**Hand-over after the visit: standard-size digital metal-gear servo**

The customer sells radio-control cars, planes and small robot kits under its own name, and wants us to build 50,000 servos a year for it. Its buyers break the gears in cheap servos on steering and robot arms, and complain of slack.

**Work**
- 2.07 N m (21 kg cm) at stall on 6 V, and 458 degrees a second unloaded.
- It holds 0.69 N m steadily, enough for 3.4 kg on a 20 mm arm, with the case no hotter than 70 C in a 25 C room. Raising and lowering that load is a job of minutes.
- 120 degrees of commanded travel. An overrun must not wreck it.
- With the motor held, the arm rocks by no more than 1 degree.

**Fit**
- The panel cut-out is 41 x 21 mm, with 3 mm screws on 10 mm by 48 to 49.5 mm. There is 30 mm of depth below the panel.
- At most 60 mm over the ears, 45 mm overall height and 70 g with the lead.
- Customers' arms have the standard 25-tooth bore, 5.9 mm across, and an M3 centre screw.
- The receiver gives 4.8 to 6 V and 5 A at most, through a three-way JR plug. The signal has a 1520 microsecond neutral, at up to 330 Hz. The lead is at least 230 mm long.

**Look and surroundings**
- Dry and dusty use; no splash rating is asked for.
- The house red must show on the body and must not peel. The brand label needs at least 14 x 9 mm on the output side.

**Our shop**
We make small geared drives. Our hobs cannot cut teeth right up to a shoulder, and wires are soldered by hand, so the iron needs open access.

## Design

Y runs along the body toward the lead, and heights are from the base.

## What the load does inside

Stall on a 20 mm arm pushes 2.07 / 0.02 = 103 N sideways on the spline. Holding 0.69 N m is the heat case. An overrun puts full stall torque on whatever stops it.

## Decisions

**1. A coreless motor and 240 to one.** The motor is 17 mm across and gives 16 mN m at 6 A and 21,200 rpm free. The receiver allows 5 A, so 13.3 mN m is usable. With 65 % passed on by the gears, 0.01333 x 240 x 0.65 = 2.08 N m. At 458 degrees a second the motor turns at 76.3 x 240 = 18,300 rpm, below its free speed. An iron rotor would cog and be slower to reverse, which hurts fine positioning.

**2. Four stages, not three.** The cover leaves about 18 mm for the widest wheel. Three equal stages need 6.2 to one each, so a 10-tooth pinion needs a 62-tooth wheel, 32 mm across at module 0.5. I use 50:10, 47:11, 34:10 and 33:10. The modules are 0.3, 0.3, 0.4 and 0.5, rising with the tooth force to 2.07 N m / 8.44 mm = 245 N in the last mesh.

**3. Gears folded over the motor on two pins.** In one line on separate pins, the end axes would lie 11 + 9 + 9 + 9 = 38 mm apart, and with the end gears the train would be about 49 mm long, in a 40.5 mm body. Instead, the first and third gears share a centre pin, and the second turns in line with the motor. Its hat-shaped wheel stands over a hollow tower that covers the motor pinion and carries the outer pin. The centres are 9, 9, 9 and 11 mm.

At stall the 2 mm centre pin sees about 165 N x 5.8 mm / 0.785 mm³ = 1,220 MPa in bending. Soft steel would bend, so both pins are hardened to 60 HRC. They stand in brass bushes, since their ends would press hard on bare plastic.

**4. Aluminium wheels on steel pinions.** The three pinions fixed to them are case-hardened 16MnCr5, hobbed from end to end. One end is topped and pressed into a broached, toothed hole in its wheel, so no hob has to stop at a shoulder and the teeth carry the torque. The wheels are hard-anodised 7075. In steel they would add about 5 g, more than half of the mass margin. The third wheel's flanks pay for this, as the check says.

**5. One steel output gear.** Wheel, shaft, spline and stop pin are one piece of 16MnCr5, so no joint carries the 2.07 N m. Cutting its pocket and off-centre pin from bar takes many set-ups; at 50,000 a year it is metal injection moulded, and only the bearing seats are ground. The wheel is 17.5 mm across and clears the cover by about 0.2 mm.

**6. Two ball bearings, 10.15 mm apart.** The upper one sits in the cover. It is a sealed 6 x 10 x 3, since the output shaft has no other seal; an open one, 0.5 mm narrower, would let dust into its balls and on to the gears. The lower one, an open 6 x 10 x 2.5, sits on a hollow spigot of the gear deck, so that the potentiometer's shaft can pass through it. With the 267 N total tooth force, the lower bearing sees at worst 267 x 7.8 / 10.15 + 103 x 6.5 / 10.15 = 271 N.

**7. The potentiometer on the output axis.** It reads the arm itself, with no gear play between. A polyurethane coupler grips its blade. The output could turn past the 220-degree track, so a pin on the gear meets stops in the cover 95 degrees each way from neutral.

**8. An aluminium middle.** A nylon wall of 1.7 mm round the 13 mm of can that it covers would add about 8 K a watt, and would not spread the heat. The holding load makes about 1.7 W, so that alone costs 14 K. Aluminium 6063 carries the heat to the whole band and anodises red. Die casting would need draft in the motor seat, and its silicon dulls the colour. The section is extruded, and the seat is bored to 17.1 mm for heat-conducting paste.

**9. Nylon for the rest of the body.** Top cover, gear deck and bottom cover are PA6-GF30, each from a two-plate mould. The cover's ears have 4.7 mm holes on 10 x 48.4 mm, which take 3 mm screws anywhere in the given range; a 2.4 mm slot opens each hole outward. The label lies in a recess on a raised pad.

**10. Wires with slack.** The board lies at the foot of the case, trapped by the bottom cover. Two motor wires and three potentiometer wires lie in loops, so the board can be soldered beside the open case. The lead has about 260 mm outside. In 22 AWG, at 0.053 ohm a metre, it drops 0.14 V at 5 A. A silicone relief grips it in a notch between case and cover.

## How the pieces are made

- **Top cover, deck, bottom cover, coupler:** injection moulded; the tall outer walls of the three housings have draft. Crush ribs in the nylon take up the bearings' tolerance.
- **Middle case:** extruded, sawn, milled, bored, anodised.
- **Wheels and pinions:** turned and hobbed. The brass motor pinion is pressed on its shaft.
- **Output gear:** metal injection moulded, tapped, hardened on the wheel, ground, zinc plated.
- **Bushes:** turned brass. **Strain relief:** moulded silicone. **Label:** die-cut film.
- **Board:** two-layer FR4 with a MOSFET bridge, a current shunt and a thermistor.
- **Bought:** motor, 5 kilohm potentiometer, bearings, pins, lead with plug, ten screws.

## Order of assembly

1. Press two bushes into the deck. Tip the first gear in through the window of the empty tower, then fit both pins.
2. Screw the motor and the wired potentiometer under the deck, and slide the middle case over them.
3. Fit the second gear, lower bearing, output gear with coupler, and third gear. Grease the meshes.
4. Fit the cover with its bushes and bearing, and drive the two top screws. The deck's high lip at the motor end leads the cover onto the pins.
5. Thread on the relief, solder the eight wires, and tuck in the board.
6. Close the base with four 28 mm screws, test, and stick on the label.

For service, the four base screws open the board, and the two top screws then free the gears.

## Check against the brief

The heat limit named below rests on firmware, which is no part of the model that follows; it must be written and tested before release.

| Target | Verdict |
|---|---|
| 2.07 N m stall | 2.08 by calculation; no real margin, to be tested; if the gears pass on less than 65 %, the ratio must rise |
| 458 degrees a second | motor speed suffices; to be tested |
| Hold 0.69 N m, case under 70 C | 25 + 1.7 x 21 K a watt = 61 C, estimated; to be tested |
| 120 degrees of travel | the stops leave 95 each way for the 60 needed; the commanded range is set by firmware, still to be written |
| Safe overrun | stops fitted; a stall puts 2.07 N m / 5.8 mm = 357 N on them; their strength under that and the impact is to be worked out, and impact to be tested |
| Gears that don't break | not shown; root stress at stall and under knocks on the arm, and wear, to be worked out for each mesh |
| Rock under 1 degree | about 0.9 estimated, but 0.02 mm more between the last two axes adds 0.1; deck and cover tolerances to be worked out, and the rock to be tested |
| Cut-out 41 x 21 | met, body 40.5 x 20.5; the soft relief stands out 4.9 mm, so the lead end goes in first, tilted, and the relief bends |
| Screw pattern | met, the holes take 3 mm screws 46.7 to 50.1 mm apart |
| 30 mm below the panel | met, 26.5 |
| 60 mm over the ears, 45 mm high | met, 54.3 and 41 |
| 70 g | met, 61 g, or about 64 g with the third wheel in steel |
| Spline and M3 screw | met, 25 teeth on 5.9 mm, M3 thread 6 mm deep |
| 4.8 to 6 V, 5 A, signal | hardware provided; the limit and signal handling depend on firmware, to be tested |
| JR plug, 230 mm lead | met, about 260 mm |
| Dry, dusty use | lips and relief keep out coarse dust, and the sealed upper bearing stops what comes in along the output shaft; the lower one, inside, is open; to be tested |
| Red body, label area | met; anodised band, label 16 x 10.5 |
| 50,000 a year | processes chosen for it; not costed |

Weak spots, all still open:
- In a stall on a 20 mm arm, the bearings go past their static rating, with an estimated safety of 0.8. The holding load stays under half of it. Bearings with a static rating above 271 N must replace them, with seats to suit.
- The third wheel's flanks reach first yield in a stall, at an estimated 895 MPa. This wheel must become hardened steel, which adds about 2.6 g.
- Moving the rated load without pause makes 4 W, which the case sheds only for minutes; kept up, that means 25 + 4 x 21 = 109 C, which burns. So a thermistor at the board's edge, beside the aluminium, makes the controller lower the motor's current and speed from 65 C on. At 68 C it allows 1.2 A, with which the arm only holds, and holding settles at 61 C. This is to be tested.
- There is no brake, so position is held only under power. A raised load could drop on a hand when power fails, so instructions are still to be written, and the customer asked to pack them with each servo: "The arm drops its load when power fails. Prop the load before you reach under it."

design.py (build123d, millimetres) builds the pieces and their assembly, and ends with product, the parts list, where each made piece names the folder of its shop programs. Its other words: bodies: what moves as one, the first standing still; joins: how the copies of a body hold; joints: a tree, each at 0 in the pose drawn; couples: gears, screws, belts and cables; cables: drawn only; order: each copy with the way it comes from, and how far; show: about six seconds of the product at work; stands: false if it is held, hung or bolted down; mounted: what a wall, door or bench holds; yearly: how many are made in a year; spec: the ratings, loads, sizes and flows of such a product; turn: leaves its place by turning; drives: what moves each axis; tools: tool points with their payload. Part 1 of 2:

FILE: design.py
import math
from typing import NamedTuple

from build123d import *


# Standard-size digital servo with a coreless motor and four spur stages.
# Sizes are in the servo's frame: X across, Y toward the lead, Z from the base toward the output.

# Case
LENGTH, WIDTH, CORNER_R = 40.5, 20.5, 0.8
CASE_Z, DECK_Z, COVER_Z = 4.5, 17.5, 24.2  # the three seams
WALL, INNER_R = 1.2, 0.3  # mouldings
DRAFT, SLIGHT_DRAFT = 1, 0.6  # degrees
FIT = 0.05  # a side, between a lip and what it locates
CASE_SCREW_X, CASE_SCREW_Y = 8, 18
SCREW_HEAD = (3.4, 1.3)
CASE_SCREW_L, CASE_THREAD_L, SCREW_PITCH = 28, 8, 0.9
SCREW_D, SCREW_CLEAR_D, SCREW_PILOT_D, SCREW_BOSS_R = 2, 2.2, 1.6, 2.1
OUTPUT_Y, CENTRE_Y = 10, -1
MOTOR_Y = -10  # motor and outer pin

# Top cover
SIDE_DRAFT, RIB_DRAFT, PAD_DRAFT, EDGE_R, SMALL_EDGE_R, BLEND_R = 2, 10, 4, 0.3, 0.15, 0.2
EAR_Z, EAR_T, EAR_SPAN, EAR_W, EAR_R, EAR_TIP_R = 26.5, 2.5, 54.3, 20, 1.5, 0.25
EAR_PITCH_X, EAR_PITCH_Y, EAR_HOLE_D, EAR_SLOT = 10, 48.4, 4.7, 2.4  # standard servo bay, 48 to 49.5 x 10
EAR_RIB_W, EAR_RIB_H, EAR_RIB_END = 1.6, 0.9, 24.9
SHOULDER_Z, SHOULDER_END_Z, SHOULDER_KNEE_Y, SHOULDER_BEVEL = 32.8, 31, -2, 1.7
PLATEAU_Z, PLATEAU_END_Z, PLATEAU_W, PLATEAU_DRAFT, PLATEAU_KNEE_Y = 34.8, 31.3, 18, 7, -15.3
DRUM_R, DRUM_DRAFT = 9.4, 8
BOSS_R, BOSS_Z, CAP_R, CAP_Z, SHAFT_HOLE_D = 6.5, 36.6, 5.6, 37, 6.3
RIB_W, RIB_H, RIB_END_H, RIB_END_R, RIB_COUNT = 1.1, 0.9, 0.4, 8.7, 6
PIN_PAD_R, PIN_PAD_Z = 2.4, 35.7
PAD_Z, PAD_W, PAD_FROM_Y, PAD_TO_Y, PAD_R, PAD_TOE_Y, PAD_TOE_Z = 35.8, 17.8, -13.4, -1.4, 0.5, -15.1, 35.1
LABEL_W, LABEL_L, LABEL_R, LABEL_T, LABEL_GAP = 16, 10.5, 0.8, 0.2, 0.1
LABEL_Y = (PAD_FROM_Y + PAD_TO_Y) / 2
TOP_SCREW_X, TOP_SCREW_Y, TOP_SCREW_Z, TOP_SEAT_D = 8.1, 2.8, 34, 4.2
TOP_SCREW_L, TOP_THREAD_L, TOP_BOSS_R = 17, 12, 2.9
CEILING_Z = PLATEAU_Z - WALL
ROOM_W, ROOM_R, SLOPE_DROP, SLOPE_SETBACK = 16, 8.5, 1.5, 0.4  # gear room under the plateau, the drum and the slopes
PAD_CORE_W, PAD_CORE_L, PAD_CORE_Y = 14.8, 9.6, -8.5
GUIDE_X, GUIDE_T = 7.4, 1  # ribs beside each top screw
STOP_ANGLE, STOP_FROM_R, STOP_T, STOP_Z = 95, 4.5, 3.6, 28.8  # hard stops, each way from neutral
STOP_CORE_AT, STOP_CORE_D = (6.9, 3), 1.4
CASE_PILOT_Z = 30

# Gear deck
DECK_WALL, DECK_FLOOR_Z, LIP_H, LIP_T = 2.05, 20, 1, 0.8
GUIDE_LIP_H, LIP_BEVEL = 2.4, 30  # at the motor end the lip leads the cover onto the pins
LIP_NOTCH_W, LIP_NOTCH_GAP = 8, 0.4  # where the output wheel's teeth pass over the lip
FLOOR_TOP_Z = DECK_FLOOR_Z + WALL
TOWER_R, TOWER_TOP_R, TOWER_ROOM_Z = 3.3, 3.1, 23.6  # over the motor pinion
WINDOW_W, WINDOW_L, WINDOW_FROM = 6.8, 2.5, 1.1  # in the tower, from its axis
TAPER = 0.1  # a side, on bosses and cores
SPIGOT_SHOULDER_D, SPIGOT_BORE_D = 6.8, 3.3
BRACE_T, BRACE_Z = 1.8, 22.7
WHEEL_ROOM = 0.3  # round a wheel's tips

# Middle case
CASE_WALL, WEB_T, CHANNEL_SLIT, WEB_FILLET = 1.7, 1.3, 1.4, 1
REBATE_W, REBATE_L, REBATE_Y, REBATE_R, REBATE_DEPTH = 18.3, 16, 7.8, 1.6, 1.2
RAIL_GAP = 14.4  # between the ends of the locating rails
RAIL_END_PLAY = 0.2  # the motor places the case along the deck, and the deck's rails only square it

# Bottom cover
NOTCH, NOTCH_H, BASE_BEVEL = 4.3, 1.4, 0.7
NOTCH_R, MOTOR_ROOM_D = 2, 17.6


class Teeth(NamedTuple):
    """Involute spur teeth, 20 degrees; each is thinned by the backlash, topped is taken off their outside diameter,
    and moulded ones have a full round root of the height root_round."""
    module: float
    count: int
    shift: float
    backlash: float = 0.02
    topped: float = 0.0
    root_round: float = 0.0

    @property
    def tip_d(self):
        return self.module * (self.count + 2 + 2 * self.shift) - self.topped

    @property
    def root_d(self):
        return self.module * (self.count - 2.5 + 2 * self.shift)


# Gear train, hard anodised wheels on hardened steel pinions, greased: 50/10 x 47/11 x 34/10 x 33/10 = 240 to 1, on centres of 9, 9, 9 and 11.
# The last three pairs are shifted outward, which flattens the flanks and thickens the roots and the pinions' rims.
PRESSURE_ANGLE = 20
MOTOR_PINION, FIRST_WHEEL = Teeth(0.3, 10, 0.4), Teeth(0.3, 50, -0.4)
FIRST_PINION, SECOND_WHEEL = Teeth(0.3, 11, 0.65, topped=0.08), Teeth(0.3, 47, 0.47, topped=0.05)
SECOND_PINION, THIRD_WHEEL = Teeth(0.4, 10, 0.45, 0.01), Teeth(0.4, 34, 0.09)
THIRD_PINION, OUTPUT_WHEEL = Teeth(0.5, 10, 0.45, 0.01), Teeth(0.5, 33, 0.09, topped=0.09, root_round=0.2)
FIRST_WHEEL_T, SECOND_WHEEL_T, THIRD_WHEEL_T, OUTPUT_WHEEL_T = 0.9, 1.7, 4.1, 3.1
WHEEL_GAP, THRUST_GAP, END_PLAY = 0.35, 0.05, 0.1  # between wheels that overlap, under a gear, and over the top one
PIN_D, PINION_BORE_D, BUSH_BORE_D, CENTRE_PIN_L, OUTER_PIN_L = 2, 2.03, 2.005, 14.4, 10  # the bushes are reamed 2 H7
BUSH_D, BUSH_L, BUSH_PRESS, BUSH_PROUD, BUSH_BOSS_R, BUSH_LEAD_IN = 3.5, 1.8, 0.035, 0.2, 2.9, 0.2
CENTRE_BUSH_Z, OUTER_BUSH_Z = DECK_FLOOR_Z, TOWER_ROOM_Z + LIP_T
FIRST_Z, SECOND_PINION_Z = CENTRE_BUSH_Z + BUSH_L + THRUST_GAP, OUTER_BUSH_Z + BUSH_L + THRUST_GAP
SECOND_Z = FIRST_Z + FIRST_WHEEL_T + WHEEL_GAP
THIRD_Z = SECOND_Z + SECOND_WHEEL_T + WHEEL_GAP
OUTPUT_WHEEL_TOP_Z = THIRD_Z + OUTPUT_WHEEL_T
TRAIN_TOP_Z = OUTPUT_WHEEL_TOP_Z + WHEEL_GAP + THIRD_WHEEL_T
UPPER_BUSH_Z = TRAIN_TOP_Z + END_PLAY
FIRST_PINION_L, SECOND_PINION_L, THIRD_PINION_L = THIRD_Z - THRUST_GAP - FIRST_Z, TRAIN_TOP_Z - SECOND_PINION_Z, TRAIN_TOP_Z - THIRD_Z
MOTOR_PINION_Z, MOTOR_PINION_L, MOTOR_PINION_PRESS = 21.6, 1.6, 0.015
HAT_D, HAT_BORE_D, HAT_H, HAT_TOP_T = 9.2, 7, OUTPUT_WHEEL_TOP_Z - SECOND_Z, OUTPUT_WHEEL_TOP_Z - SECOND_PINION_Z
FIRST_STUB_D, SECOND_STUB_D, THIRD_STUB_D, STUB_PRESS = 3.7, 4.3, 5.5, 0.025  # a pinion's topped teeth in the broached hole of its wheel
STUB_SINK_ANGLE = 120  # countersink at the mouth of that hole
LEAD_IN, SMALL_LEAD_IN, BREAK = 0.3, 0.15, 0.1

# Output gear and its bearings
SPLINE_D, SPLINE_ROOT_D, SPLINE_TEETH, SPLINE_TOP_Z, SPLINE_BEVEL = 5.9, 5.25, 25, 41, 0.3  # standard 25T servo spline
SPLINE_LAND, SPLINE_ROOT_LAND, SPLINE_RUN_OUT = 0.16, 0.12, 0.5
HORN_THREAD, HORN_SINK_D = 3, 3.7  # M3 horn screw
HORN_R = 20  # arm of the rated load
HORN_THREAD_L, HORN_DRILL_D, HORN_DRILL_L, HORN_CORE_D, DRILL_POINT = 6, 2.5, 8, 2, 31
BEARING_BORE, BEARING_D, BEARING_W, UPPER_BEARING_Z, LOWER_BEARING_Z = 6, 10, 2.5, 33, SECOND_Z  # the lower one is an open MR106
UPPER_BEARING_W, SEAL_T = 3, 0.2  # the upper one is sealed, against dust that comes in along the shaft
SPIGOT_TOP_Z = LOWER_BEARING_Z + BEARING_W - END_PLAY
BEARING_PRESS, BEARING_SLIP = 0.09, 0.01  # tight on the crush ribs of the mouldings, sliding on the ground seats of the gear
CRUSH_RIB_COUNT, CRUSH_RIB_W, CRUSH_RIB_H = 8, 0.7, 0.08
RING_T, RING_RELIEF = 0.5, 0.2
BALL_CIRCLE_R, BALL_R, BALL_PLAY, BALL_COUNT, CAGE_T = (BEARING_BORE + BEARING_D) / 4, 0.65, 0.01, 11, 0.3
OUTPUT_HUB_D, OUTPUT_NECK_D = 12, 7
OUTPUT_ANGLE = 90  # the tooth that has the gate faces away from the pinion
STOP_PIN_R, STOP_PIN_D, STOP_PIN_H = 5.8, 2.4, 2.9  # moulded in one with the gear
COUPLER_W, COUPLER_L, COUPLER_H, COUPLER_R, COUPLER_SLOT_L = 3.4, 4.8, 2.6, 0.8, 3.2
COUPLER_PRESS, COUPLER_Z = 0.08, LOWER_BEARING_Z + BEARING_W + RING_RELIEF  # tight in the gear, and as tight on the potentiometer's blade

# Motor, potentiometer and board
MOTOR_D, MOTOR_L, MOTOR_NOSE_D, MOTOR_NOSE_H, MOTOR_CAP_D, MOTOR_CAP_H = 17, 17, 4.5, 1.5, 8, 1.5
MOTOR_SHAFT_D, MOTOR_TAG_X, MOTOR_TAG = 1.5, 5.5, (1.4, 0.3, 1.4)
MOTOR_SEAT_D = 17.1  # heat-conducting paste fills the gap round the can
MOTOR_PINION_BORE = MOTOR_SHAFT_D - MOTOR_PINION_PRESS
MOTOR_SCREW_X, MOTOR_SCREW_D, MOTOR_SCREW_L, MOTOR_SCREW_HEAD, MOTOR_SCREW_CLEAR_D, MOTOR_THREAD_L = 5.5, 1.6, 3, (3.2, 1.3), 1.8, 2.6
YOKE_T, END_PLATE_T, BRUSH_PLATE_T, MAGNET_D, MAGNET_L = 1, 3, 1.2, 12.6, 9.5
WINDING_T, AIR_GAP, ROTOR_HUB_T, COMMUTATOR_D, COMMUTATOR_L = 0.7, 0.25, 1, 3, 1.5
POT_W, POT_L, POT_H, POT_EAR_W, POT_EAR_T, POT_SHAFT_D = 9.4, 11, 4.5, 3.4, 0.8, 3
POT_FLAT, POT_FLAT_Z, POT_TIP_Z = 1.5, 25.5, 28.2
POT_COLLAR_D, POT_COLLAR_H, POT_COLLAR_PLAY = 4.5, 1.2, 0.06  # it centres the potentiometer in the deck
POT_TAG_Y, POT_TAG_PITCH, POT_TAG = 5.6, 2.5, (1, 0.3, 1.5)
POT_SCREW_X, POT_SCREW_D, POT_SCREW_L, POT_SCREW_HEAD, POT_PILOT_D, POT_CLEAR_D, POT_BOSS_R = 6.6, 1.7, 5, (3.2, 1.41), 1.35, 1.9, 1.7
POT_Z, POT_PILOT_Z, POT_CORNER_R, SHAFT_PLAY = DECK_FLOOR_Z - POT_H, 21.1, 1, 0.02
BOARD_Z, BOARD_T, BOARD_GAP, BOARD_PLAY = 7, 1, 0.1, 0.15
BOARD_W, BOARD_L = REBATE_W - 2 * BOARD_GAP, REBATE_L - 2 * BOARD_GAP
LEAD_PADS = [(-2.3, 5.9), (0, 5.9), (2.3, 5.9)]  # signal, plus, minus, from the board's middle
MOTOR_PADS = [(-3.7, -6.4), (3.7, -6.4)]
POT_PADS = [(-7.2, 2.3), (-7.2, 4.1), (-7.2, 5.9)]  # 3.3 V, wiper, minus
LEAD_HOLE_D, MOTOR_HOLE_D, POT_HOLE_D = 1, 0.8, 0.6

# Lead, strain relief and plug
LEAD_D, LEAD_PITCH = 1.4, 1.45
MOTOR_WIRE_D, POT_WIRE_D = 0.9, 0.7
POT_LOOP_X, POT_LOOP_Y, POT_LOOP_Z, POT_LOOP_PITCH, POT_LOOP_R = 7.5, 17, 13.2, 0.8, 4.5  # slack to solder the board outside the case
MOTOR_LOOP_X, MOTOR_LOOP_Y, MOTOR_LOOP_R = 4, 6.5, 3.2  # likewise
FLANGE_W, FLANGE_H, FLANGE_T, FLANGE_R = 7, 5, 1.3, 0.4
SLEEVE_W, SLEEVE_H, SLEEVE_L, SLEEVE_R, SLEEVE_DRAFT = 5.8, 3, 3.6, 0.7, 3
NECK_W, NECK_H, INNER_FLANGE_H, INNER_FLANGE_T = 5.6, 3, 4.4, 0.9
LEAD_NOTCH_H = 2.4  # case and cover squeeze the neck onto the lead
RELIEF_TIP_Y = LENGTH / 2 + FLANGE_T + SLEEVE_L
PLUG_L, PLUG_W, PLUG_T, PLUG_GRIP_L, PLUG_GRIP_W, PLUG_GRIP_T, PLUG_BEVEL, PLUG_PITCH = 14.7, 7.7, 2.6, 5, 8.3, 2.7, 0.5, 2.54  # JR servo plug
PLUG_SOCKET, PLUG_SOCKET_L, PLUG_MOUTH, PLUG_MOUTH_L, PLUG_WINDOW = 0.9, 6, 1.8, 3, (2.5, 1.5, 0.4)
PLUG_AT, PLUG_LEAN = (35, 12.5, 18), 11
# The coiled lead, quarter turn by quarter turn: x, y, z of its middle core in the room, and the lean of the ribbon
COIL = [(1.5, -1, 57, 4), (4, 8, 59, 12), (7.5, 14.5, 55.5, 18), (10, 12.5, 48, 22),
        (8.5, 5, 48.5, 22), (11.5, 3.5, 56.5, 26), (15, 11.5, 56.5, 22), (14.5, 13.5, 47.5, 22),
        (16, 5.5, 45, 34), (23.5, 6, 51, 46), (25, 14.5, 51.5, 40), (22, 15, 43.5, 34),
        (23, 7.5, 40.5, 44), (30.5, 6.5, 43.5, 58), (32, 15, 43.5, 50), (27.5, 15.5, 37, 50),
        (28, 8, 34, 60), (37, 7, 36, 78), (39.5, 15.5, 35, 80), (32.5, 16, 31, 72),
        (31.5, 8, 29, 72), (39.5, 6, 29.5, 80), (42.5, 14, 27.5, 84), (37, 15, 23, 80),
        (36.5, 8.5, 22, 74), (44.5, 6, 22.5, 86), (47.5, 13.5, 21.5, 96)]

UP = (Align.CENTER, Align.CENTER, Align.MIN)
DOWN = (Align.CENTER, Align.CENTER, Align.MAX)
CASE_SCREWS = [(i * CASE_SCREW_X, k * CASE_SCREW_Y) for k in (1, -1) for i in (-1, 1)]
TOP_SCREWS = [(i * TOP_SCREW_X, TOP_SCREW_Y) for i in (-1, 1)]
MOTOR_SCREWS = [(i * MOTOR_SCREW_X, MOTOR_Y) for i in (-1, 1)]
POT_SCREWS = [(i * POT_SCREW_X, OUTPUT_Y) for i in (-1, 1)]
EAR_HOLES = [(i * EAR_PITCH_X / 2, k * EAR_PITCH_Y / 2) for k in (1, -1) for i in (-1, 1)]


def level(z):
    return Plane.XY.offset(z)


def at_level(points, z):
    return [(x, y, z) for x, y in points]


def edges_at(builder, z):
    """The edges that lie flat at a height."""
    return [e for e in builder.edges() if all(abs(v.Z - z) < FIT for v in e.vertices())]


def rise(run, angle):
    return run * math.tan(math.radians(angle))


def polar(r, angle):
    return r * math.cos(angle), r * math.sin(angle)


def drafted(sketch, from_z, to_z, angle):
    """A prism of the sketch that narrows from from_z toward to_z."""
    with BuildPart() as prism:
        with BuildSketch(level(from_z)):
            add(sketch)
        extrude(amount=to_z - from_z)
        sides = [f for f in prism.faces() if abs(f.normal_at().Z) < 0.5]
        draft(sides, level(from_z), angle if to_z > from_z else -angle)
    return prism.part


def rounded(width, length, radius, points=((0, 0),)):
    with BuildSketch() as outline:
        with Locations(*points):
            RectangleRounded(width, length, radius)
    return outline.sketch


def with_lead_in(sketch, from_z, to_z):
    """A prism of the sketch whose outer edge is bevelled at to_z."""
    knee_z = to_z - math.copysign(2 * LEAD_IN, to_z - from_z)
    with BuildPart() as prism:
        with BuildSketch(level(from_z)):
            add(sketch)
        extrude(amount=knee_z - from_z)
        add(drafted(sketch, knee_z, to_z, LIP_BEVEL))
    return prism.part


def crush_ribs():
    """Spokes about the output's axis; where they cross a bearing's seat they are its ribs"""
    with BuildSketch() as spokes:
        with PolarLocations(BEARING_D / 2, CRUSH_RIB_COUNT, 180 / CRUSH_RIB_COUNT):
            Rectangle(BEARING_BORE, CRUSH_RIB_W)
    return spokes.sketch


def flutes(rib_r, floor_r, from_z, height):
    """What is taken out of a bearing's seat between its crush ribs"""
    mouth_r = rib_r + math.copysign(LEAD_IN, rib_r - floor_r)
    with BuildPart() as room:
        with BuildSketch(Plane((0, OUTPUT_Y, from_z))):
            Circle(max(mouth_r, floor_r))
            Circle(min(mouth_r, floor_r), mode=Mode.SUBTRACT)
            add(crush_ribs(), mode=Mode.SUBTRACT)
        extrude(amount=height)
    return room.part


def flank(teeth, tip_d=None, thinner=0.0):
    """Radius and half angle of one tooth, from its root to its tip."""
    pressure = math.radians(PRESSURE_ANGLE)
    base, root, tip = teeth.module * teeth.count * math.cos(pressure) / 2, teeth.root_d / 2 + teeth.root_round, (tip_d or teeth.tip_d) / 2
    at_pitch = (math.pi / 2 + 2 * teeth.shift * math.tan(pressure) - (teeth.backlash + thinner) / teeth.module) / teeth.count
    start = max(base, root)
    radii = [root] * (root < base) + [start + (tip - start) * k / 4 for k in range(5)]
    rolls = [math.acos(min(base / r, 1)) for r in radii]
    return [(r, at_pitch + math.tan(pressure) - pressure - math.tan(a) + a) for r, a in zip(radii, rolls)]


def tooth_form(teeth, tip_d=None, thinner=0.0):
    """The outline of a gear, with a tooth on +X."""
    rows, pitch = flank(teeth, tip_d, thinner), 2 * math.pi / teeth.count
    (root, root_half), (tip, tip_half) = rows[0], rows[-1]
    with BuildSketch() as form:
        with BuildLine():
            for middle in (k * pitch for k in range(teeth.count)):
                for side in (-1, 1):
                    points = [polar(r, middle + side * half) for r, half in rows]
                    Spline(points[-5:])
                    if len(points) > 5:
                        Line(points[:2])
                ThreePointArc(polar(tip, middle - tip_half), polar(tip, middle), polar(tip, middle + tip_half))
                ThreePointArc(polar(root, middle + root_half), polar(teeth.root_d / 2, middle + pitch / 2), polar(root, middle + pitch - root_half))
        make_face()
    return form.sketch


def locating_rails(from_z, to_z, end_play=FIT):
    """Two rails that fit the rebate of the middle case, which they enter with their end at to_z."""
    with BuildPart() as rails:
        add(with_lead_in(rounded(REBATE_W - 2 * FIT, REBATE_L - 2 * end_play, REBATE_R, [(0, REBATE_Y)]), from_z, to_z))
        with BuildSketch(level(from_z)):
            with Locations((0, REBATE_Y)):
                RectangleRounded(WIDTH - 2 * DECK_WALL, REBATE_L - 2 * end_play - 2 * LIP_T, REBATE_R - LIP_T)
                Rectangle(RAIL_GAP, LENGTH)
        extrude(amount=to_z - from_z, mode=Mode.SUBTRACT)
    return rails.part


def bay(wall, corner_r):
    """The room inside a wall, less a block at each corner for the case screws."""
    with BuildSketch() as room:
        Rectangle(WIDTH - 2 * wall, LENGTH - 2 * wall)
        with GridLocations(WIDTH, LENGTH, 2, 2):
            RectangleRounded(WIDTH - 2 * (CASE_SCREW_X - corner_r), LENGTH - 2 * (CASE_SCREW_Y - corner_r), corner_r, mode=Mode.SUBTRACT)
    return room.sketch


def round_pad(radius, from_z, to_z, angle, blend_r=None):
    """A drafted disc with a rounded rim, and a blend at its foot; radius is that of its top."""
    foot_r = radius + rise(to_z - from_z, angle)
    with BuildPart() as pad:
        with BuildSketch(Plane.XZ):
            with BuildLine() as side:
                Polyline((0, to_z), (radius, to_z), (foot_r, from_z))
                fillet(side.vertices().sort_by(Axis.X)[1], SMALL_EDGE_R)
                if blend_r:
                    Line((foot_r, from_z), (foot_r + 2 * blend_r, from_z))
                    fillet(side.vertices().sort_by(Axis.X)[-2], blend_r)
                rim_r = side.vertices().sort_by(Axis.X)[-1].X
                Polyline((rim_r, from_z), (rim_r, from_z - FIT), (0, from_z - FIT), (0, to_z))
            make_face()
        revolve(axis=Axis.Z)
    return pad.part


def label_pad():
    """Its rim is rounded, and toward the motor end it ramps down to the plateau's knee."""
    with BuildPart() as pad:
        with BuildSketch(level(PLATEAU_Z - EDGE_R)):
            with Locations((0, PAD_TOE_Y)):
                RectangleRounded(PAD_W, PAD_TO_Y - PAD_TOE_Y, PAD_R, align=(Align.CENTER, Align.MIN))
        extrude(amount=PAD_Z - PLATEAU_Z + EDGE_R, taper=PAD_DRAFT)
        with BuildSketch(Plane.YZ):
            Polygon((PAD_FROM_Y, PAD_Z), (PAD_TOE_Y, PAD_Z), (PAD_TOE_Y, PAD_TOE_Z), align=None)
        extrude(amount=WIDTH, both=True, mode=Mode.SUBTRACT)
        fillet([e for e in pad.edges() if e.bounding_box().min.Z > PLATEAU_Z], BLEND_R)
    return pad.part


def ears():
    """Each has two slotted holes and a rib."""
    with BuildPart() as plate:
        with BuildSketch(level(EAR_Z)) as plan:
            RectangleRounded(EAR_W, EAR_SPAN, EAR_R)
            with Locations(EAR_HOLES):
                Circle(EAR_HOLE_D / 2, mode=Mode.SUBTRACT)
            with GridLocations(EAR_PITCH_X, EAR_SPAN, 2, 2):
                Rectangle(EAR_SLOT, EAR_SPAN - EAR_PITCH_Y, mode=Mode.SUBTRACT)
            fillet([v for v in plan.vertices() if abs(v.Y) > EAR_PITCH_Y / 2 and abs(abs(v.X) - EAR_PITCH_X / 2) < EAR_SLOT], EAR_TIP_R)
        extrude(amount=EAR_T)
        fillet(plate.edges().group_by(Axis.Z)[-1], BLEND_R)
        with BuildSketch(level(EAR_Z + EAR_T)):
            SlotOverall(2 * EAR_RIB_END, EAR_RIB_W, rotation=90)
        extrude(amount=EAR_RIB_H, taper=RIB_DRAFT)
        fillet(plate.edges().group_by(Axis.Z)[-1], EDGE_R)
        fillet(plate.faces().filter_by(Plane.XY).sort_by(Axis.Z)[1].inner_wires().edges(), BLEND_R)
    return plate.part


def shoulders():
    """The top cover's body above the ears."""
    end = LENGTH / 2
    with BuildPart() as block:
        with BuildSketch(Plane.YZ):
            Polygon((-end, EAR_Z), (end, EAR_Z), (end, SHOULDER_Z - SHOULDER_BEVEL), (end - SHOULDER_BEVEL, SHOULDER_Z),
                    (SHOULDER_KNEE_Y, SHOULDER_Z), (-end, SHOULDER_END_Z), align=None)
        extrude(amount=WIDTH, both=True)
        add(side_walls(), mode=Mode.INTERSECT)
        rim = [e for e in block.edges() if e.bounding_box().min.Z > EAR_Z + EAR_T and (abs(e.center().X) > WIDTH / 4 or abs(e.center().Y) > end - WALL)]
        fillet(rim, EDGE_R)
    return block.part


def plateau_blend():
    """The blend between a side of the plateau and its shoulder, from the top screw to the motor end."""
    x, fall = PLATEAU_W / 2 + rise(PLATEAU_Z - SHOULDER_Z, PLATEAU_DRAFT), SHOULDER_Z - SHOULDER_END_Z
    slope = Vector(rise(fall, PLATEAU_DRAFT), -LENGTH / 2 - SHOULDER_KNEE_Y, -fall)
    with BuildPart() as blend:
        with BuildSketch(Plane((x, SHOULDER_KNEE_Y, SHOULDER_Z), (1, 0, 0), (0, -1, 0))) as cove:
            Polygon((0, 0), (-rise(EDGE_R, PLATEAU_DRAFT), EDGE_R), (-EDGE_R, -EDGE_R), (EDGE_R, 0), align=None)
            fillet(cove.vertices().sort_by_distance((0, 0))[0], EDGE_R)
        extrude(cove.sketch, amount=TOP_SCREW_Y - SHOULDER_KNEE_Y, dir=(0, 1, 0))
        extrude(cove.sketch, amount=slope.length - CORNER_R, dir=slope.normalized())
    return blend.part


def side_walls():
    return drafted(rounded(WIDTH, LENGTH, CORNER_R), EAR_Z, CAP_Z, SIDE_DRAFT)


def boss_rib():
    """A gusset along +X, which falls away from the bearing boss."""
    with BuildPart() as rib:
        with BuildSketch(level(PLATEAU_Z)):
            with Locations(((RIB_END_R + CAP_R) / 2, 0)):
                SlotOverall(RIB_END_R - CAP_R, RIB_W)
        extrude(amount=RIB_H, taper=RIB_DRAFT)
        with BuildSketch(Plane.XZ):
            Polygon((CAP_R, PLATEAU_Z + RIB_H), (RIB_END_R, PLATEAU_Z + RIB_END_H), (RIB_END_R, CAP_Z), (CAP_R, CAP_Z), align=None)
        extrude(amount=RIB_W, both=True, mode=Mode.SUBTRACT)
        fillet(rib.faces().sort_by(Axis.Z)[-1].edges(), SMALL_EDGE_R)
    return rib.part


def cover_skin():
    """The top cover's outside, as one solid."""
    end, ear_top = LENGTH / 2, EAR_Z + EAR_T
    with BuildPart() as skin:
        # Plateau, which falls toward the motor end
        with BuildSketch(Plane.XZ.offset(-OUTPUT_Y)):
            with Locations((0, PLATEAU_Z)):
                Trapezoid(PLATEAU_W + 2 * rise(PLATEAU_Z - ear_top, PLATEAU_DRAFT), PLATEAU_Z - ear_top, 90 - PLATEAU_DRAFT, align=(Align.CENTER, Align.MAX))
        extrude(amount=OUTPUT_Y + end)
        with BuildSketch(Plane.YZ):
            Polygon((PLATEAU_KNEE_Y, PLATEAU_Z), (-end, PLATEAU_Z), (-end, PLATEAU_END_Z), align=None)
        extrude(amount=WIDTH, both=True, mode=Mode.SUBTRACT)
        fillet([e for e in skin.edges() if e.center().Z > SHOULDER_Z and abs(e.center().X) > WIDTH / 4 and abs(e.tangent_at().Y) > 0.5], EDGE_R)
        # Drum over the output gear, and a seat for each top screw
        with Locations((0, OUTPUT_Y)):
            add(round_pad(DRUM_R, SHOULDER_END_Z, PLATEAU_Z, DRUM_DRAFT))
        with Locations(at_level(TOP_SCREWS, SHOULDER_Z - WALL)):
            Cylinder(TOP_SEAT_D / 2 - FIT, TOP_SCREW_Z - SHOULDER_Z + WALL, align=UP)
        add(side_walls(), mode=Mode.INTERSECT)
        # Shoulders and skirt
        add(shoulders())
        fillet([e for e in edges_at(skin, SHOULDER_Z) if e.geom_type == GeomType.CIRCLE and e.radius > DRUM_R], EDGE_R)
        blend = plateau_blend()
        add([blend, blend.mirror(Plane.YZ)])
        with BuildSketch(level(COVER_Z)):
            RectangleRounded(WIDTH, LENGTH, CORNER_R)
        extrude(amount=EAR_Z - COVER_Z)
        add(ears())
        # Bearing boss with its cap and ribs
        with Locations((0, OUTPUT_Y)):
            add(round_pad(BOSS_R, PLATEAU_Z, BOSS_Z, PAD_DRAFT, EDGE_R))
            add(round_pad(CAP_R, BOSS_Z, CAP_Z, PAD_DRAFT, SMALL_EDGE_R))
            with PolarLocations(0, RIB_COUNT, 90):
                add(boss_rib())
        # Pad over the centre pin, and the label pad with its recess
        with Locations((0, CENTRE_Y)):
            add(round_pad(PIN_PAD_R, PLATEAU_Z, PIN_PAD_Z, PAD_DRAFT, BLEND_R))
        add(label_pad())
        with BuildSketch(level(PAD_Z)):
            with Locations((0, LABEL_Y)):
                RectangleRounded(LABEL_W + 2 * LABEL_GAP, LABEL_L + 2 * LABEL_GAP, LABEL_R + LABEL_GAP)
        extrude(amount=-LABEL_T - FIT, mode=Mode.SUBTRACT)
        with Locations(at_level(TOP_SCREWS, TOP_SCREW_Z)):
            Cylinder(TOP_SEAT_D / 2, CAP_Z - TOP_SCREW_Z, align=UP, mode=Mode.SUBTRACT)
    return skin.part


def hard_stop():
    """A cored block between ceiling and side wall, which the stop pin meets square on"""
    with BuildSketch() as plan:
        with Locations(Location((0, OUTPUT_Y), 90 + STOP_ANGLE)):
            with Locations((STOP_FROM_R, STOP_PIN_D / 2)):
                Rectangle(WIDTH / 2 - STOP_FROM_R, STOP_T, align=Align.MIN)
            with Locations(STOP_CORE_AT):
                Circle(STOP_CORE_D / 2, mode=Mode.SUBTRACT)
        with Locations((0, CENTRE_Y)):
            Circle(THIRD_WHEEL.tip_d / 2 + WHEEL_ROOM, mode=Mode.SUBTRACT)
    return drafted(plan.sketch, CEILING_Z, STOP_Z, SLIGHT_DRAFT)


def cover_room():
    """The gear room inside the top cover"""
    end, low = LENGTH / 2, COVER_Z - LIP_H
    boss_z = UPPER_BUSH_Z + BUSH_PROUD
    with BuildPart() as room:
        # Under the plateau and the drum
        with BuildSketch(level(low)):
            with Locations((0, (OUTPUT_Y - end) / 2)):
                Rectangle(ROOM_W, OUTPUT_Y + end)
            with Locations((0, OUTPUT_Y)):
                Circle(ROOM_R)
        extrude(amount=CEILING_Z - low, taper=DRAFT)
        with BuildSketch(Plane.YZ):
            Polygon((PLATEAU_KNEE_Y + SLOPE_SETBACK, CEILING_Z), (-end, CEILING_Z), (-end, PLATEAU_END_Z - SLOPE_DROP), align=None)
        extrude(amount=WIDTH, both=True, mode=Mode.SUBTRACT)
        # Under the shoulders
        with BuildSketch(Plane.YZ):
            Polygon((-end, low), (end, low), (end, SHOULDER_Z - SHOULDER_BEVEL - WALL - SLOPE_SETBACK), (end - SHOULDER_BEVEL - SLOPE_SETBACK, SHOULDER_Z - WALL),
                    (SHOULDER_KNEE_Y, SHOULDER_Z - WALL), (-end, SHOULDER_END_Z - SLOPE_DROP), align=None)
        extrude(amount=WIDTH, both=True)
        add(drafted(bay(WALL, SCREW_BOSS_R), COVER_Z, PAD_Z, DRAFT), mode=Mode.INTERSECT)
        # Cored under the label pad
        with BuildSketch(level(CEILING_Z)):
            with Locations((0, PAD_CORE_Y)):
                RectangleRounded(PAD_CORE_W, PAD_CORE_L, LABEL_R)
        extrude(amount=PAD_Z - PLATEAU_Z - LABEL_T, taper=DRAFT)
        fillet(room.edges().group_by(Axis.Z)[-1], INNER_R)
        # Bosses under the top screws' seats, and for the bearing and the two bushes, tied by a rib
        with BuildSketch(level(boss_z)):
            with Locations((0, OUTPUT_Y)):
                Circle(BEARING_D / 2 + WALL)
            with Locations((0, CENTRE_Y), (0, MOTOR_Y)):
                Circle(BUSH_BOSS_R)
            with Locations(TOP_SCREWS):
                Circle(TOP_BOSS_R)
            with Locations((0, (OUTPUT_Y + MOTOR_Y) / 2)):
                Rectangle(WALL, OUTPUT_Y - MOTOR_Y)
        extrude(amount=PAD_Z - boss_z, mode=Mode.SUBTRACT)
        # Hard stops for the pin of the output gear
        stop = hard_stop()
        add([stop, stop.mirror(Plane.YZ)], mode=Mode.SUBTRACT)
        # Ribs that carry each top screw's pull down to the deck
        guide = drafted(rounded(WIDTH - 2 * GUIDE_X, GUIDE_T, EDGE_R), CEILING_Z, COVER_Z + LIP_H, SLIGHT_DRAFT)
        with Locations((0, TOP_SCREW_Y)), GridLocations(WIDTH, SCREW_CLEAR_D + GUIDE_T + 2 * FIT, 2, 2):
            add(guide, mode=Mode.SUBTRACT)
    return room.part


def bush_seat():
    """The hole for a pin bush, from its floor to its chamfered mouth"""
    r, depth = (BUSH_D - BUSH_PRESS) / 2, BUSH_L - BUSH_PROUD
    with BuildPart() as seat:
        with BuildSketch(Plane.XZ):
            Polygon((0, 0), (r, 0), (r, depth - BUSH_LEAD_IN), (r + BUSH_LEAD_IN, depth), (0, depth), align=None)
        revolve(axis=Axis.Z)
    return seat.part


def make_top_cover():
    seat_r, ledge_r, boss_z, seat_top = (BEARING_D - BEARING_PRESS) / 2, BEARING_D / 2 - RING_T, UPPER_BUSH_Z + BUSH_PROUD, UPPER_BEARING_Z + UPPER_BEARING_W
    with BuildPart() as cover:
        add(cover_skin())
        add(cover_room(), mode=Mode.SUBTRACT)
        # Bearing seat, with crush ribs and a shoulder for the outer ring
        with BuildSketch(Plane.XZ.offset(-OUTPUT_Y)):
            Polygon((0, boss_z), (seat_r + LEAD_IN, boss_z), (seat_r, boss_z + LEAD_IN), (seat_r, seat_top), (ledge_r, seat_top),
                    (ledge_r, seat_top + RING_RELIEF), (SHAFT_HOLE_D / 2, seat_top + RING_RELIEF), (SHAFT_HOLE_D / 2, CAP_Z), (0, CAP_Z), align=None)
        revolve(axis=Axis((0, OUTPUT_Y, 0), (0, 0, 1)), mode=Mode.SUBTRACT)
        add(flutes(seat_r, seat_r + CRUSH_RIB_H, boss_z, seat_top - boss_z), mode=Mode.SUBTRACT)
        with Locations([Location((0, y, UPPER_BUSH_Z + BUSH_L), (180, 0, 0)) for y in (CENTRE_Y, MOTOR_Y)]):
            add(bush_seat(), mode=Mode.SUBTRACT)
        with Locations(at_level(TOP_SCREWS, TOP_SCREW_Z)):
            Cylinder(SCREW_CLEAR_D / 2, TOP_SCREW_Z - COVER_Z, align=DOWN, mode=Mode.SUBTRACT)
        with Locations(at_level(CASE_SCREWS, COVER_Z)):
            Cylinder(SCREW_PILOT_D / 2, CASE_PILOT_Z - COVER_Z, align=UP, mode=Mode.SUBTRACT)
            Cone(SCREW_CLEAR_D / 2, SCREW_PILOT_D / 2, 2 * LEAD_IN, align=UP, mode=Mode.SUBTRACT)
    return cover.part


def tower_room():
    """The room for the motor's nose and pinion, with a window for the first wheel; it is cored from below"""
    with BuildSketch() as room:
        with Locations((0, MOTOR_Y)):
            Circle(MOTOR_NOSE_D / 2 + FIT)
        with Locations((0, MOTOR_Y + WINDOW_FROM)):
            Rectangle(WINDOW_W, WINDOW_L, align=(Align.CENTER, Align.MIN))
    return drafted(room.sketch, DECK_FLOOR_Z, TOWER_ROOM_Z, DRAFT)


def deck_lip():
    """It locates the top cover. It is low under the cover's ribs, and notched on three sides under the output wheel"""
    outline = bay(WALL + FIT, SCREW_BOSS_R + 2 * FIT)
    with BuildPart() as lip:
        add(with_lead_in(outline, COVER_Z, COVER_Z + GUIDE_LIP_H))
        with Locations((0, CENTRE_Y, COVER_Z)):
            Box(WIDTH, LENGTH, GUIDE_LIP_H, align=(Align.CENTER, Align.MIN, Align.MIN), mode=Mode.SUBTRACT)
        add(with_lead_in(outline, COVER_Z, COVER_Z + LIP_H))
        with Locations((0, 0, COVER_Z)):
            Box(WIDTH - 2 * DECK_WALL, LENGTH - 2 * DECK_WALL, GUIDE_LIP_H, align=UP, mode=Mode.SUBTRACT)
        with Locations((0, OUTPUT_Y, THIRD_Z - LIP_NOTCH_GAP)):
            Box(WIDTH, LIP_NOTCH_W, LIP_H, align=UP, mode=Mode.SUBTRACT)
            Box(LIP_NOTCH_W, WIDTH, LIP_H, align=UP, mode=Mode.SUBTRACT)
    return lip.part


def make_gear_deck():
    spigot_r, collar_r, collar_z = (BEARING_BORE + BEARING_PRESS) / 2, (POT_COLLAR_D + POT_COLLAR_PLAY) / 2, DECK_FLOOR_Z + POT_COLLAR_H + END_PLAY
    boss_top, tower_top = (z + BUSH_L - BUSH_PROUD for z in (CENTRE_BUSH_Z, OUTER_BUSH_Z))
    with BuildPart() as deck:
        add(drafted(rounded(WIDTH, LENGTH, CORNER_R), COVER_Z, DECK_Z, SLIGHT_DRAFT))
        add(deck_lip())
        # Gear bay above the floor, motor and potentiometer below it
        with BuildSketch(level(FLOOR_TOP_Z)):
            add(bay(DECK_WALL, SCREW_BOSS_R))
            with Locations(TOP_SCREWS):
                Circle(SCREW_BOSS_R, mode=Mode.SUBTRACT)
        extrude(amount=boss_top - FLOOR_TOP_Z, mode=Mode.SUBTRACT)
        fillet(edges_at(deck, FLOOR_TOP_Z), INNER_R)
        with BuildSketch(level(boss_top)):
            add(bay(DECK_WALL, SCREW_BOSS_R))
            with Locations(TOP_SCREWS):
                Rectangle(SCREW_CLEAR_D, SCREW_CLEAR_D)
        extrude(amount=COVER_Z + GUIDE_LIP_H - boss_top, mode=Mode.SUBTRACT)
        with BuildSketch(level(DECK_Z)):
            add(bay(DECK_WALL, SCREW_BOSS_R))
            with Locations((0, MOTOR_Y)):
                Circle(MOTOR_SEAT_D / 2)
            with Locations(TOP_SCREWS):
                Circle(SCREW_BOSS_R, mode=Mode.SUBTRACT)
        extrude(amount=DECK_FLOOR_Z - DECK_Z, mode=Mode.SUBTRACT)
        add(locating_rails(DECK_FLOOR_Z, DECK_Z - LIP_H, RAIL_END_PLAY))
        with Locations(at_level(TOP_SCREWS, DECK_Z)):
            Box(2 * SCREW_BOSS_R, SCREW_CLEAR_D, LIP_H, align=DOWN, mode=Mode.SUBTRACT)
        # Ledge beside the motor, on which the centre bush and its pin stand
        with BuildSketch(level(DECK_FLOOR_Z)):
            with Locations((0, CENTRE_Y)):
                Circle(BUSH_BOSS_R)
            with Locations((0, MOTOR_Y)):
                Circle(MOTOR_SEAT_D / 2, mode=Mode.SUBTRACT)
        extrude(amount=-WALL)
        # Bosses for the potentiometer
        with Locations(at_level(POT_SCREWS, DECK_FLOOR_Z)):
            Cone(POT_BOSS_R, POT_BOSS_R + TAPER, POT_H - POT_EAR_T, align=DOWN)
        # Spigot for the lower bearing, with crush ribs
        with BuildSketch(Plane.XZ.offset(-OUTPUT_Y)):
            Polygon((0, FLOOR_TOP_Z), (SPIGOT_SHOULDER_D / 2 + TAPER, FLOOR_TOP_Z), (SPIGOT_SHOULDER_D / 2, LOWER_BEARING_Z), (spigot_r, LOWER_BEARING_Z),
                    (spigot_r, SPIGOT_TOP_Z - LEAD_IN), (spigot_r - LEAD_IN, SPIGOT_TOP_Z), (0, SPIGOT_TOP_Z), align=None)
        revolve(axis=Axis((0, OUTPUT_Y, 0), (0, 0, 1)))
        add(flutes(spigot_r, spigot_r - CRUSH_RIB_H, LOWER_BEARING_Z, BEARING_W), mode=Mode.SUBTRACT)
        # Braces that carry the bearing's load to the walls, and ribs on the floor
        with BuildSketch(level(FLOOR_TOP_Z)):
            with Locations((0, OUTPUT_Y)):
                Rectangle(WIDTH - 2 * WALL, BRACE_T)
                Rectangle(WALL, LENGTH / 2 - WALL - OUTPUT_Y, align=(Align.CENTER, Align.MIN))
        extrude(amount=BRACE_Z - FLOOR_TOP_Z)
        with BuildSketch(level(FLOOR_TOP_Z)):
            with Locations((0, (OUTPUT_Y + CENTRE_Y) / 2)):
                Rectangle(WALL, OUTPUT_Y - CENTRE_Y)
            with Locations((0, OUTPUT_Y)), PolarLocations(0, 2, 45, 180):
                Rectangle(WIDTH + 2 * DECK_WALL, LIP_T)
            with Locations((0, CENTRE_Y)):
                Rectangle(WIDTH - 2 * WALL, WALL)
                Circle(BUSH_BOSS_R)
            Rectangle(WIDTH - 2 * WALL, LENGTH - 2 * WALL - 2 * DECK_WALL, mode=Mode.INTERSECT)
        extrude(amount=boss_top - FLOOR_TOP_Z)
        with BuildSketch(level(boss_top)):  # room for the first wheel
            with Locations((0, OUTPUT_Y)):
                Rectangle(BEARING_D, BEARING_D)
            with Locations((0, CENTRE_Y)):
                Circle(FIRST_WHEEL.tip_d / 2 + WHEEL_ROOM, mode=Mode.INTERSECT)
        extrude(amount=LOWER_BEARING_Z - boss_top, mode=Mode.SUBTRACT)
        # Tower over the motor pinion
        with Locations((0, MOTOR_Y, FLOOR_TOP_Z)):
            Cone(TOWER_R, TOWER_TOP_R, tower_top - FLOOR_TOP_Z, align=UP)
        add(tower_room(), mode=Mode.SUBTRACT)
        # Holes
        with Locations((0, CENTRE_Y, CENTRE_BUSH_Z), (0, MOTOR_Y, OUTER_BUSH_Z)):
            add(bush_seat(), mode=Mode.SUBTRACT)
        with BuildSketch(Plane.XZ.offset(-OUTPUT_Y)):  # for the potentiometer's collar and shaft
            Polygon((0, DECK_FLOOR_Z), (collar_r + LEAD_IN, DECK_FLOOR_Z), (collar_r, DECK_FLOOR_Z + LEAD_IN), (collar_r, collar_z),
                    (SPIGOT_BORE_D / 2 + TAPER, collar_z), (SPIGOT_BORE_D / 2, SPIGOT_TOP_Z), (0, SPIGOT_TOP_Z), align=None)
        revolve(axis=Axis((0, OUTPUT_Y, 0), (0, 0, 1)), mode=Mode.SUBTRACT)
        for points, d in ((CASE_SCREWS, SCREW_CLEAR_D), (TOP_SCREWS, SCREW_PILOT_D), (MOTOR_SCREWS, MOTOR_SCREW_CLEAR_D)):
            with Locations(at_level(points, POT_Z)):
                Cylinder(d / 2, COVER_Z - POT_Z, align=UP, mode=Mode.SUBTRACT)
        with Locations(at_level(POT_SCREWS, POT_Z)):
            Cylinder(POT_PILOT_D / 2, POT_PILOT_Z - POT_Z, align=UP, mode=Mode.SUBTRACT)
    return deck.part


def case_section(seat_d):
    """The extruded section: a bay for the board, the motor seat, and a channel for each case screw"""
    with BuildSketch() as board_bay:
        add(bay(CASE_WALL, SCREW_BOSS_R + 2 * FIT))
        with Locations((0, MOTOR_Y)):
            Circle(MOTOR_D / 2 + WEB_T, mode=Mode.SUBTRACT)
        with Locations((0, MOTOR_Y)):
            Rectangle(WIDTH, LENGTH, align=(Align.CENTER, Align.MAX), mode=Mode.SUBTRACT)
        fillet(board_bay.vertices().group_by(Axis.Y)[0], WEB_FILLET)
    with BuildSketch() as section:
        RectangleRounded(WIDTH, LENGTH, CORNER_R)
        add(board_bay.sketch, mode=Mode.SUBTRACT)
        with Locations((0, MOTOR_Y)):
            Circle(seat_d / 2, mode=Mode.SUBTRACT)
        for x, y in CASE_SCREWS:
            with Locations(Location((x, y), math.degrees(math.atan2(-y / CASE_SCREW_Y, -x / CASE_SCREW_X)))):
                Circle(SCREW_CLEAR_D / 2, mode=Mode.SUBTRACT)
                Rectangle(2 * SCREW_BOSS_R, CHANNEL_SLIT if y > 0 else SCREW_CLEAR_D, align=(Align.MIN, Align.CENTER), mode=Mode.SUBTRACT)
    return section.sketch


def make_middle_case():
    with BuildPart() as case:
        with BuildSketch(level(CASE_Z)):
            add(case_section(MOTOR_SEAT_D))
        extrude(amount=DECK_Z - CASE_Z)
        with Locations((0, MOTOR_Y, DECK_Z)):  # lead-in for the motor
            Cone(MOTOR_SEAT_D / 2 - LEAD_IN, MOTOR_SEAT_D / 2 + LEAD_IN, 2 * LEAD_IN, align=DOWN, mode=Mode.SUBTRACT)
        # Rebates for the deck above and the board below
        for z, depth in ((DECK_Z, -REBATE_DEPTH), (CASE_Z, BOARD_Z + BOARD_T - CASE_Z)):
            with BuildSketch(level(z)):
                with Locations((0, REBATE_Y)):
                    RectangleRounded(REBATE_W, REBATE_L, REBATE_R)
            extrude(amount=depth, mode=Mode.SUBTRACT)
        with Locations((0, LENGTH / 2, CASE_Z)):  # notch for the strain relief
            Box(NECK_W, 4 * CASE_WALL, LEAD_NOTCH_H, mode=Mode.SUBTRACT)
    return case.part


def make_bottom_cover():
    with BuildPart() as cover:
        add(drafted(rounded(WIDTH, LENGTH, CORNER_R), CASE_Z, 0, SLIGHT_DRAFT))
        # Bevelled base, with a notch for a screw head at each corner
        chamfer(cover.edges().group_by(Axis.Z)[0], BASE_BEVEL)
        with BuildSketch():
            with GridLocations(WIDTH, LENGTH, 2, 2):
                RectangleRounded(2 * NOTCH, 2 * NOTCH, NOTCH_R)
        extrude(amount=NOTCH_H, mode=Mode.SUBTRACT)
        # Room for the motor's rear end and the wires
        with BuildSketch(level(CASE_Z)):
            add(bay(WALL, NOTCH - WIDTH / 2 + CASE_SCREW_X + LIP_T))
            with Locations((0, MOTOR_Y)):
                Circle(MOTOR_ROOM_D / 2)
            with Locations((0, LENGTH / 2)):
                Rectangle(WIDTH, 2 * CASE_WALL, mode=Mode.SUBTRACT)
        extrude(amount=NOTCH_H + LIP_T - CASE_Z, mode=Mode.SUBTRACT)
        with BuildSketch(level(WALL)):
            add(bay(CASE_WALL, NOTCH - WIDTH / 2 + CASE_SCREW_X + LIP_T))
        extrude(amount=WALL, mode=Mode.SUBTRACT)
        fillet(edges_at(cover, WALL), INNER_R)
        # Rails that locate the cover and trap the board
        add(locating_rails(WALL, BOARD_Z - BOARD_PLAY))
        with Locations((0, LENGTH / 2, CASE_Z)):  # notch for the strain relief
            Box(NECK_W, 4 * CASE_WALL, LEAD_NOTCH_H, mode=Mode.SUBTRACT)
        with Locations(CASE_SCREWS):
            Cylinder(SCREW_CLEAR_D / 2, CASE_Z, align=UP, mode=Mode.SUBTRACT)
    return cover.part

def pinion_profile(teeth, length, stub_d=None, stub_l=0.0, stock=0.0):
    """Radius and depth of a pinion's blank, from the end that has the stub: there its teeth are topped, to be pressed into a wheel."""
    tip, edge = teeth.tip_d / 2, SMALL_LEAD_IN
    start = [(tip - edge, 0), (tip, edge)]
    if stub_d:
        start = [(stub_d / 2 - LEAD_IN, 0), (stub_d / 2 + stock, LEAD_IN + stock), (stub_d / 2 + stock, stub_l), (tip, stub_l)]
    return [*start, (tip, length - edge), (tip - edge, length)]


def pinion(teeth, length, bore_d, stub_d=None, stub_l=0.0):
    with BuildPart() as part:
        with BuildSketch(Plane.XZ):
            Polygon((bore_d / 2 + SMALL_LEAD_IN, 0), *pinion_profile(teeth, length, stub_d, stub_l), (bore_d / 2 + SMALL_LEAD_IN, length),
                    (bore_d / 2, length - SMALL_LEAD_IN), (bore_d / 2, SMALL_LEAD_IN), align=None)
        revolve(axis=Axis.Z)
        extrude(tooth_form(teeth, teeth.tip_d + FIT / 2), amount=length, dir=(0, 0, 1), mode=Mode.INTERSECT)
    return part.part


def pilot_d(teeth):
    """The stock drill that clears the fillets at a pinion's root."""
    return round(teeth.root_d + teeth.module / 2, 1)


def stub_sink(stub_d):
    """Diameter and depth of the countersink that leads a stub into its wheel."""
    return stub_d + BREAK, rise((stub_d + BREAK) / 2, 90 - STUB_SINK_ANGLE / 2)


def stub_hole(teeth, stub_d, height):
    """The toothed hole in a wheel; the pinion enters it from above."""
    sink_d, sink_depth = stub_sink(stub_d)
    with BuildPart() as hole:
        with BuildSketch():
            add(tooth_form(teeth, stub_d - STUB_PRESS, STUB_PRESS))
            Circle(pilot_d(teeth) / 2)
        extrude(amount=height, dir=(0, 0, 1))
        with Locations((0, 0, height)):
            Cone(sink_d / 4, sink_d / 2, sink_depth / 2, align=DOWN)
    return hole.part


def make_motor_pinion():
    return pinion(MOTOR_PINION, MOTOR_PINION_L, MOTOR_PINION_BORE)


def make_first_pinion():
    return pinion(FIRST_PINION, FIRST_PINION_L, PINION_BORE_D, FIRST_STUB_D, FIRST_WHEEL_T)


def make_second_pinion():
    return pinion(SECOND_PINION, SECOND_PINION_L, PINION_BORE_D, SECOND_STUB_D, HAT_TOP_T)


def make_third_pinion():
    return pinion(THIRD_PINION, THIRD_PINION_L, PINION_BORE_D, THIRD_STUB_D, THIRD_WHEEL_T)


def make_first_wheel():
    with BuildPart() as wheel:
        extrude(tooth_form(FIRST_WHEEL), amount=FIRST_WHEEL_T, dir=(0, 0, 1))
        add(stub_hole(FIRST_PINION, FIRST_STUB_D, FIRST_WHEEL_T), mode=Mode.SUBTRACT)
    return wheel.part


def make_second_wheel():
    with BuildPart() as wheel:
        with BuildSketch(Plane.XZ):  # the hat stands over the deck's tower
            Polygon((0, 0), (HAT_D / 2, 0), (HAT_D / 2, HAT_H - LEAD_IN), (HAT_D / 2 - LEAD_IN, HAT_H), (0, HAT_H), align=None)
        revolve(axis=Axis.Z)
        extrude(tooth_form(SECOND_WHEEL), amount=SECOND_WHEEL_T, dir=(0, 0, 1))
        Cylinder(HAT_BORE_D / 2, HAT_H - HAT_TOP_T, align=UP, mode=Mode.SUBTRACT)
        Cone(HAT_BORE_D / 2 + LEAD_IN, HAT_BORE_D / 2, LEAD_IN, align=UP, mode=Mode.SUBTRACT)
        add(stub_hole(SECOND_PINION, SECOND_STUB_D, HAT_H), mode=Mode.SUBTRACT)
    return wheel.part


def make_third_wheel():
    with BuildPart() as wheel:
        extrude(tooth_form(THIRD_WHEEL), amount=THIRD_WHEEL_T, dir=(0, 0, 1))
        add(stub_hole(THIRD_PINION, THIRD_STUB_D, THIRD_WHEEL_T), mode=Mode.SUBTRACT)
    return wheel.part


def spline_form():
    pitch, tip, root = 2 * math.pi / SPLINE_TEETH, SPLINE_LAND / SPLINE_D, SPLINE_ROOT_LAND / SPLINE_ROOT_D
    tooth = [(SPLINE_ROOT_D / 2, root - pitch / 2), (SPLINE_D / 2, -tip), (SPLINE_D / 2, tip), (SPLINE_ROOT_D / 2, pitch / 2 - root)]
    with BuildSketch() as form:
        Polygon(*[polar(r, k * pitch + a) for k in range(SPLINE_TEETH) for r, a in tooth], align=None)
    return form.sketch


def output_gear(blank=False, stock=0.0):
    """The output gear in the servo's heights; its blank has no thread yet, and stock on the bearing seats."""
    journal_r, seat_r = (BEARING_BORE - BEARING_SLIP) / 2 + stock, (BEARING_D + BEARING_SLIP) / 2 - stock
    seat_top, wheel_top, shoulder_z = LOWER_BEARING_Z + BEARING_W, OUTPUT_WHEEL_TOP_Z, UPPER_BEARING_Z - END_PLAY
    ledge_r = BEARING_D / 2 - RING_T
    with BuildPart() as gear:
        # Spline with bevelled tips
        with BuildSketch(level(CAP_Z)):
            add(spline_form())
        extrude(amount=SPLINE_TOP_Z - CAP_Z)
        with Locations((0, 0, SPLINE_TOP_Z)):
            Cone(SPLINE_D / 2 - SPLINE_BEVEL + SPLINE_TOP_Z - CAP_Z, SPLINE_D / 2 - SPLINE_BEVEL, SPLINE_TOP_Z - CAP_Z, align=DOWN, mode=Mode.INTERSECT)
        # Wheel
        with BuildSketch(level(THIRD_Z)):
            add(tooth_form(OUTPUT_WHEEL), rotation=OUTPUT_ANGLE)
        extrude(amount=OUTPUT_WHEEL_T, dir=(0, 0, 1))
        # Hub, neck and journal; the spline's grooves run out on the journal's lead-in
        with BuildSketch(Plane.XZ):
            Polygon((0, LOWER_BEARING_Z), (OUTPUT_HUB_D / 2, LOWER_BEARING_Z), (OUTPUT_HUB_D / 2, wheel_top), (OUTPUT_NECK_D / 2 + LEAD_IN, wheel_top),
                    (OUTPUT_NECK_D / 2, wheel_top + LEAD_IN), (OUTPUT_NECK_D / 2 - FIT, shoulder_z), (journal_r, shoulder_z), (journal_r, CAP_Z - stock),
                    (journal_r - stock - SPLINE_RUN_OUT, CAP_Z + SPLINE_RUN_OUT), (0, CAP_Z + SPLINE_RUN_OUT), align=None)
        revolve(axis=Axis.Z)
        # Seat for the lower bearing, and the pocket for the potentiometer's coupler
        with BuildSketch(Plane.XZ):
            Polygon((0, LOWER_BEARING_Z), (seat_r + stock + LEAD_IN, LOWER_BEARING_Z), (seat_r, LOWER_BEARING_Z + stock + LEAD_IN), (seat_r, seat_top),
                    (ledge_r, seat_top), (ledge_r, COUPLER_Z), (0, COUPLER_Z), align=None)
        revolve(axis=Axis.Z, mode=Mode.SUBTRACT)
        with BuildSketch(level(COUPLER_Z)):
            RectangleRounded(COUPLER_W - COUPLER_PRESS, COUPLER_L - COUPLER_PRESS, COUPLER_R - COUPLER_PRESS / 2)
        extrude(amount=COUPLER_H, mode=Mode.SUBTRACT)
        chamfer([e for e in edges_at(gear, COUPLER_Z) if e.length < COUPLER_L], LEAD_IN)
        with Locations((0, STOP_PIN_R, wheel_top)):  # stop pin
            Cone(STOP_PIN_D / 2, STOP_PIN_D / 2 - rise(STOP_PIN_H, SLIGHT_DRAFT), STOP_PIN_H, align=UP)
        fillet([e for e in edges_at(gear, wheel_top) if e.geom_type == GeomType.CIRCLE and abs(2 * e.radius - STOP_PIN_D) < FIT], INNER_R)
        if blank:
            with Locations((0, 0, SPLINE_TOP_Z)):  # cored for the drill
                Cone(HORN_CORE_D / 2, HORN_CORE_D / 2 + TAPER, HORN_DRILL_L, align=DOWN, mode=Mode.SUBTRACT)
        else:
            # Tapped hole for the horn screw
            with BuildSketch(Plane.XZ):
                drilled_z, thread_z = SPLINE_TOP_Z - HORN_DRILL_L, SPLINE_TOP_Z - HORN_THREAD_L
                Polygon((0, drilled_z - rise(HORN_DRILL_D / 2, DRILL_POINT)), (HORN_DRILL_D / 2, drilled_z), (HORN_DRILL_D / 2, thread_z), (HORN_THREAD / 2, thread_z),
                        (HORN_THREAD / 2, SPLINE_TOP_Z - (HORN_SINK_D - HORN_THREAD) / 2), (HORN_SINK_D / 2, SPLINE_TOP_Z), (0, SPLINE_TOP_Z), align=None)
            revolve(axis=Axis.Z, mode=Mode.SUBTRACT)
    return gear.part


def make_output_gear():
    return output_gear()


def make_pot_coupler():
    """Hard polyurethane, 64 Shore D: it grips the potentiometer's blade without play, and gives where the two axes differ. Both ends are alike"""
    with BuildPart() as coupler:
        with BuildSketch():
            RectangleRounded(COUPLER_W, COUPLER_L, COUPLER_R)
        extrude(amount=COUPLER_H)
        chamfer(coupler.edges().filter_by(Plane.XY), SMALL_LEAD_IN)
        with BuildSketch():
            Rectangle(POT_FLAT - COUPLER_PRESS, COUPLER_SLOT_L)
        extrude(amount=COUPLER_H, mode=Mode.SUBTRACT)
        chamfer([e for e in coupler.edges().filter_by(Axis.Y) if abs(e.center().X) < POT_FLAT / 2], LEAD_IN)
    return coupler.part


def make_pin_bush():
    """Knurled outside, and drawn at the knurl's mean diameter"""
    with BuildPart() as bush:
        Cylinder(BUSH_D / 2, BUSH_L, align=UP)
        chamfer(bush.edges().filter_by(GeomType.CIRCLE), SMALL_LEAD_IN)
        Cylinder(BUSH_BORE_D / 2, BUSH_L, align=UP, mode=Mode.SUBTRACT)
        chamfer(bush.edges().filter_by(GeomType.CIRCLE).group_by(SortBy.RADIUS)[0], BUSH_LEAD_IN)
    return bush.part


def relief_bore():
    with BuildSketch() as bore:
        SlotOverall(3 * LEAD_PITCH, LEAD_PITCH)
    return bore.sketch
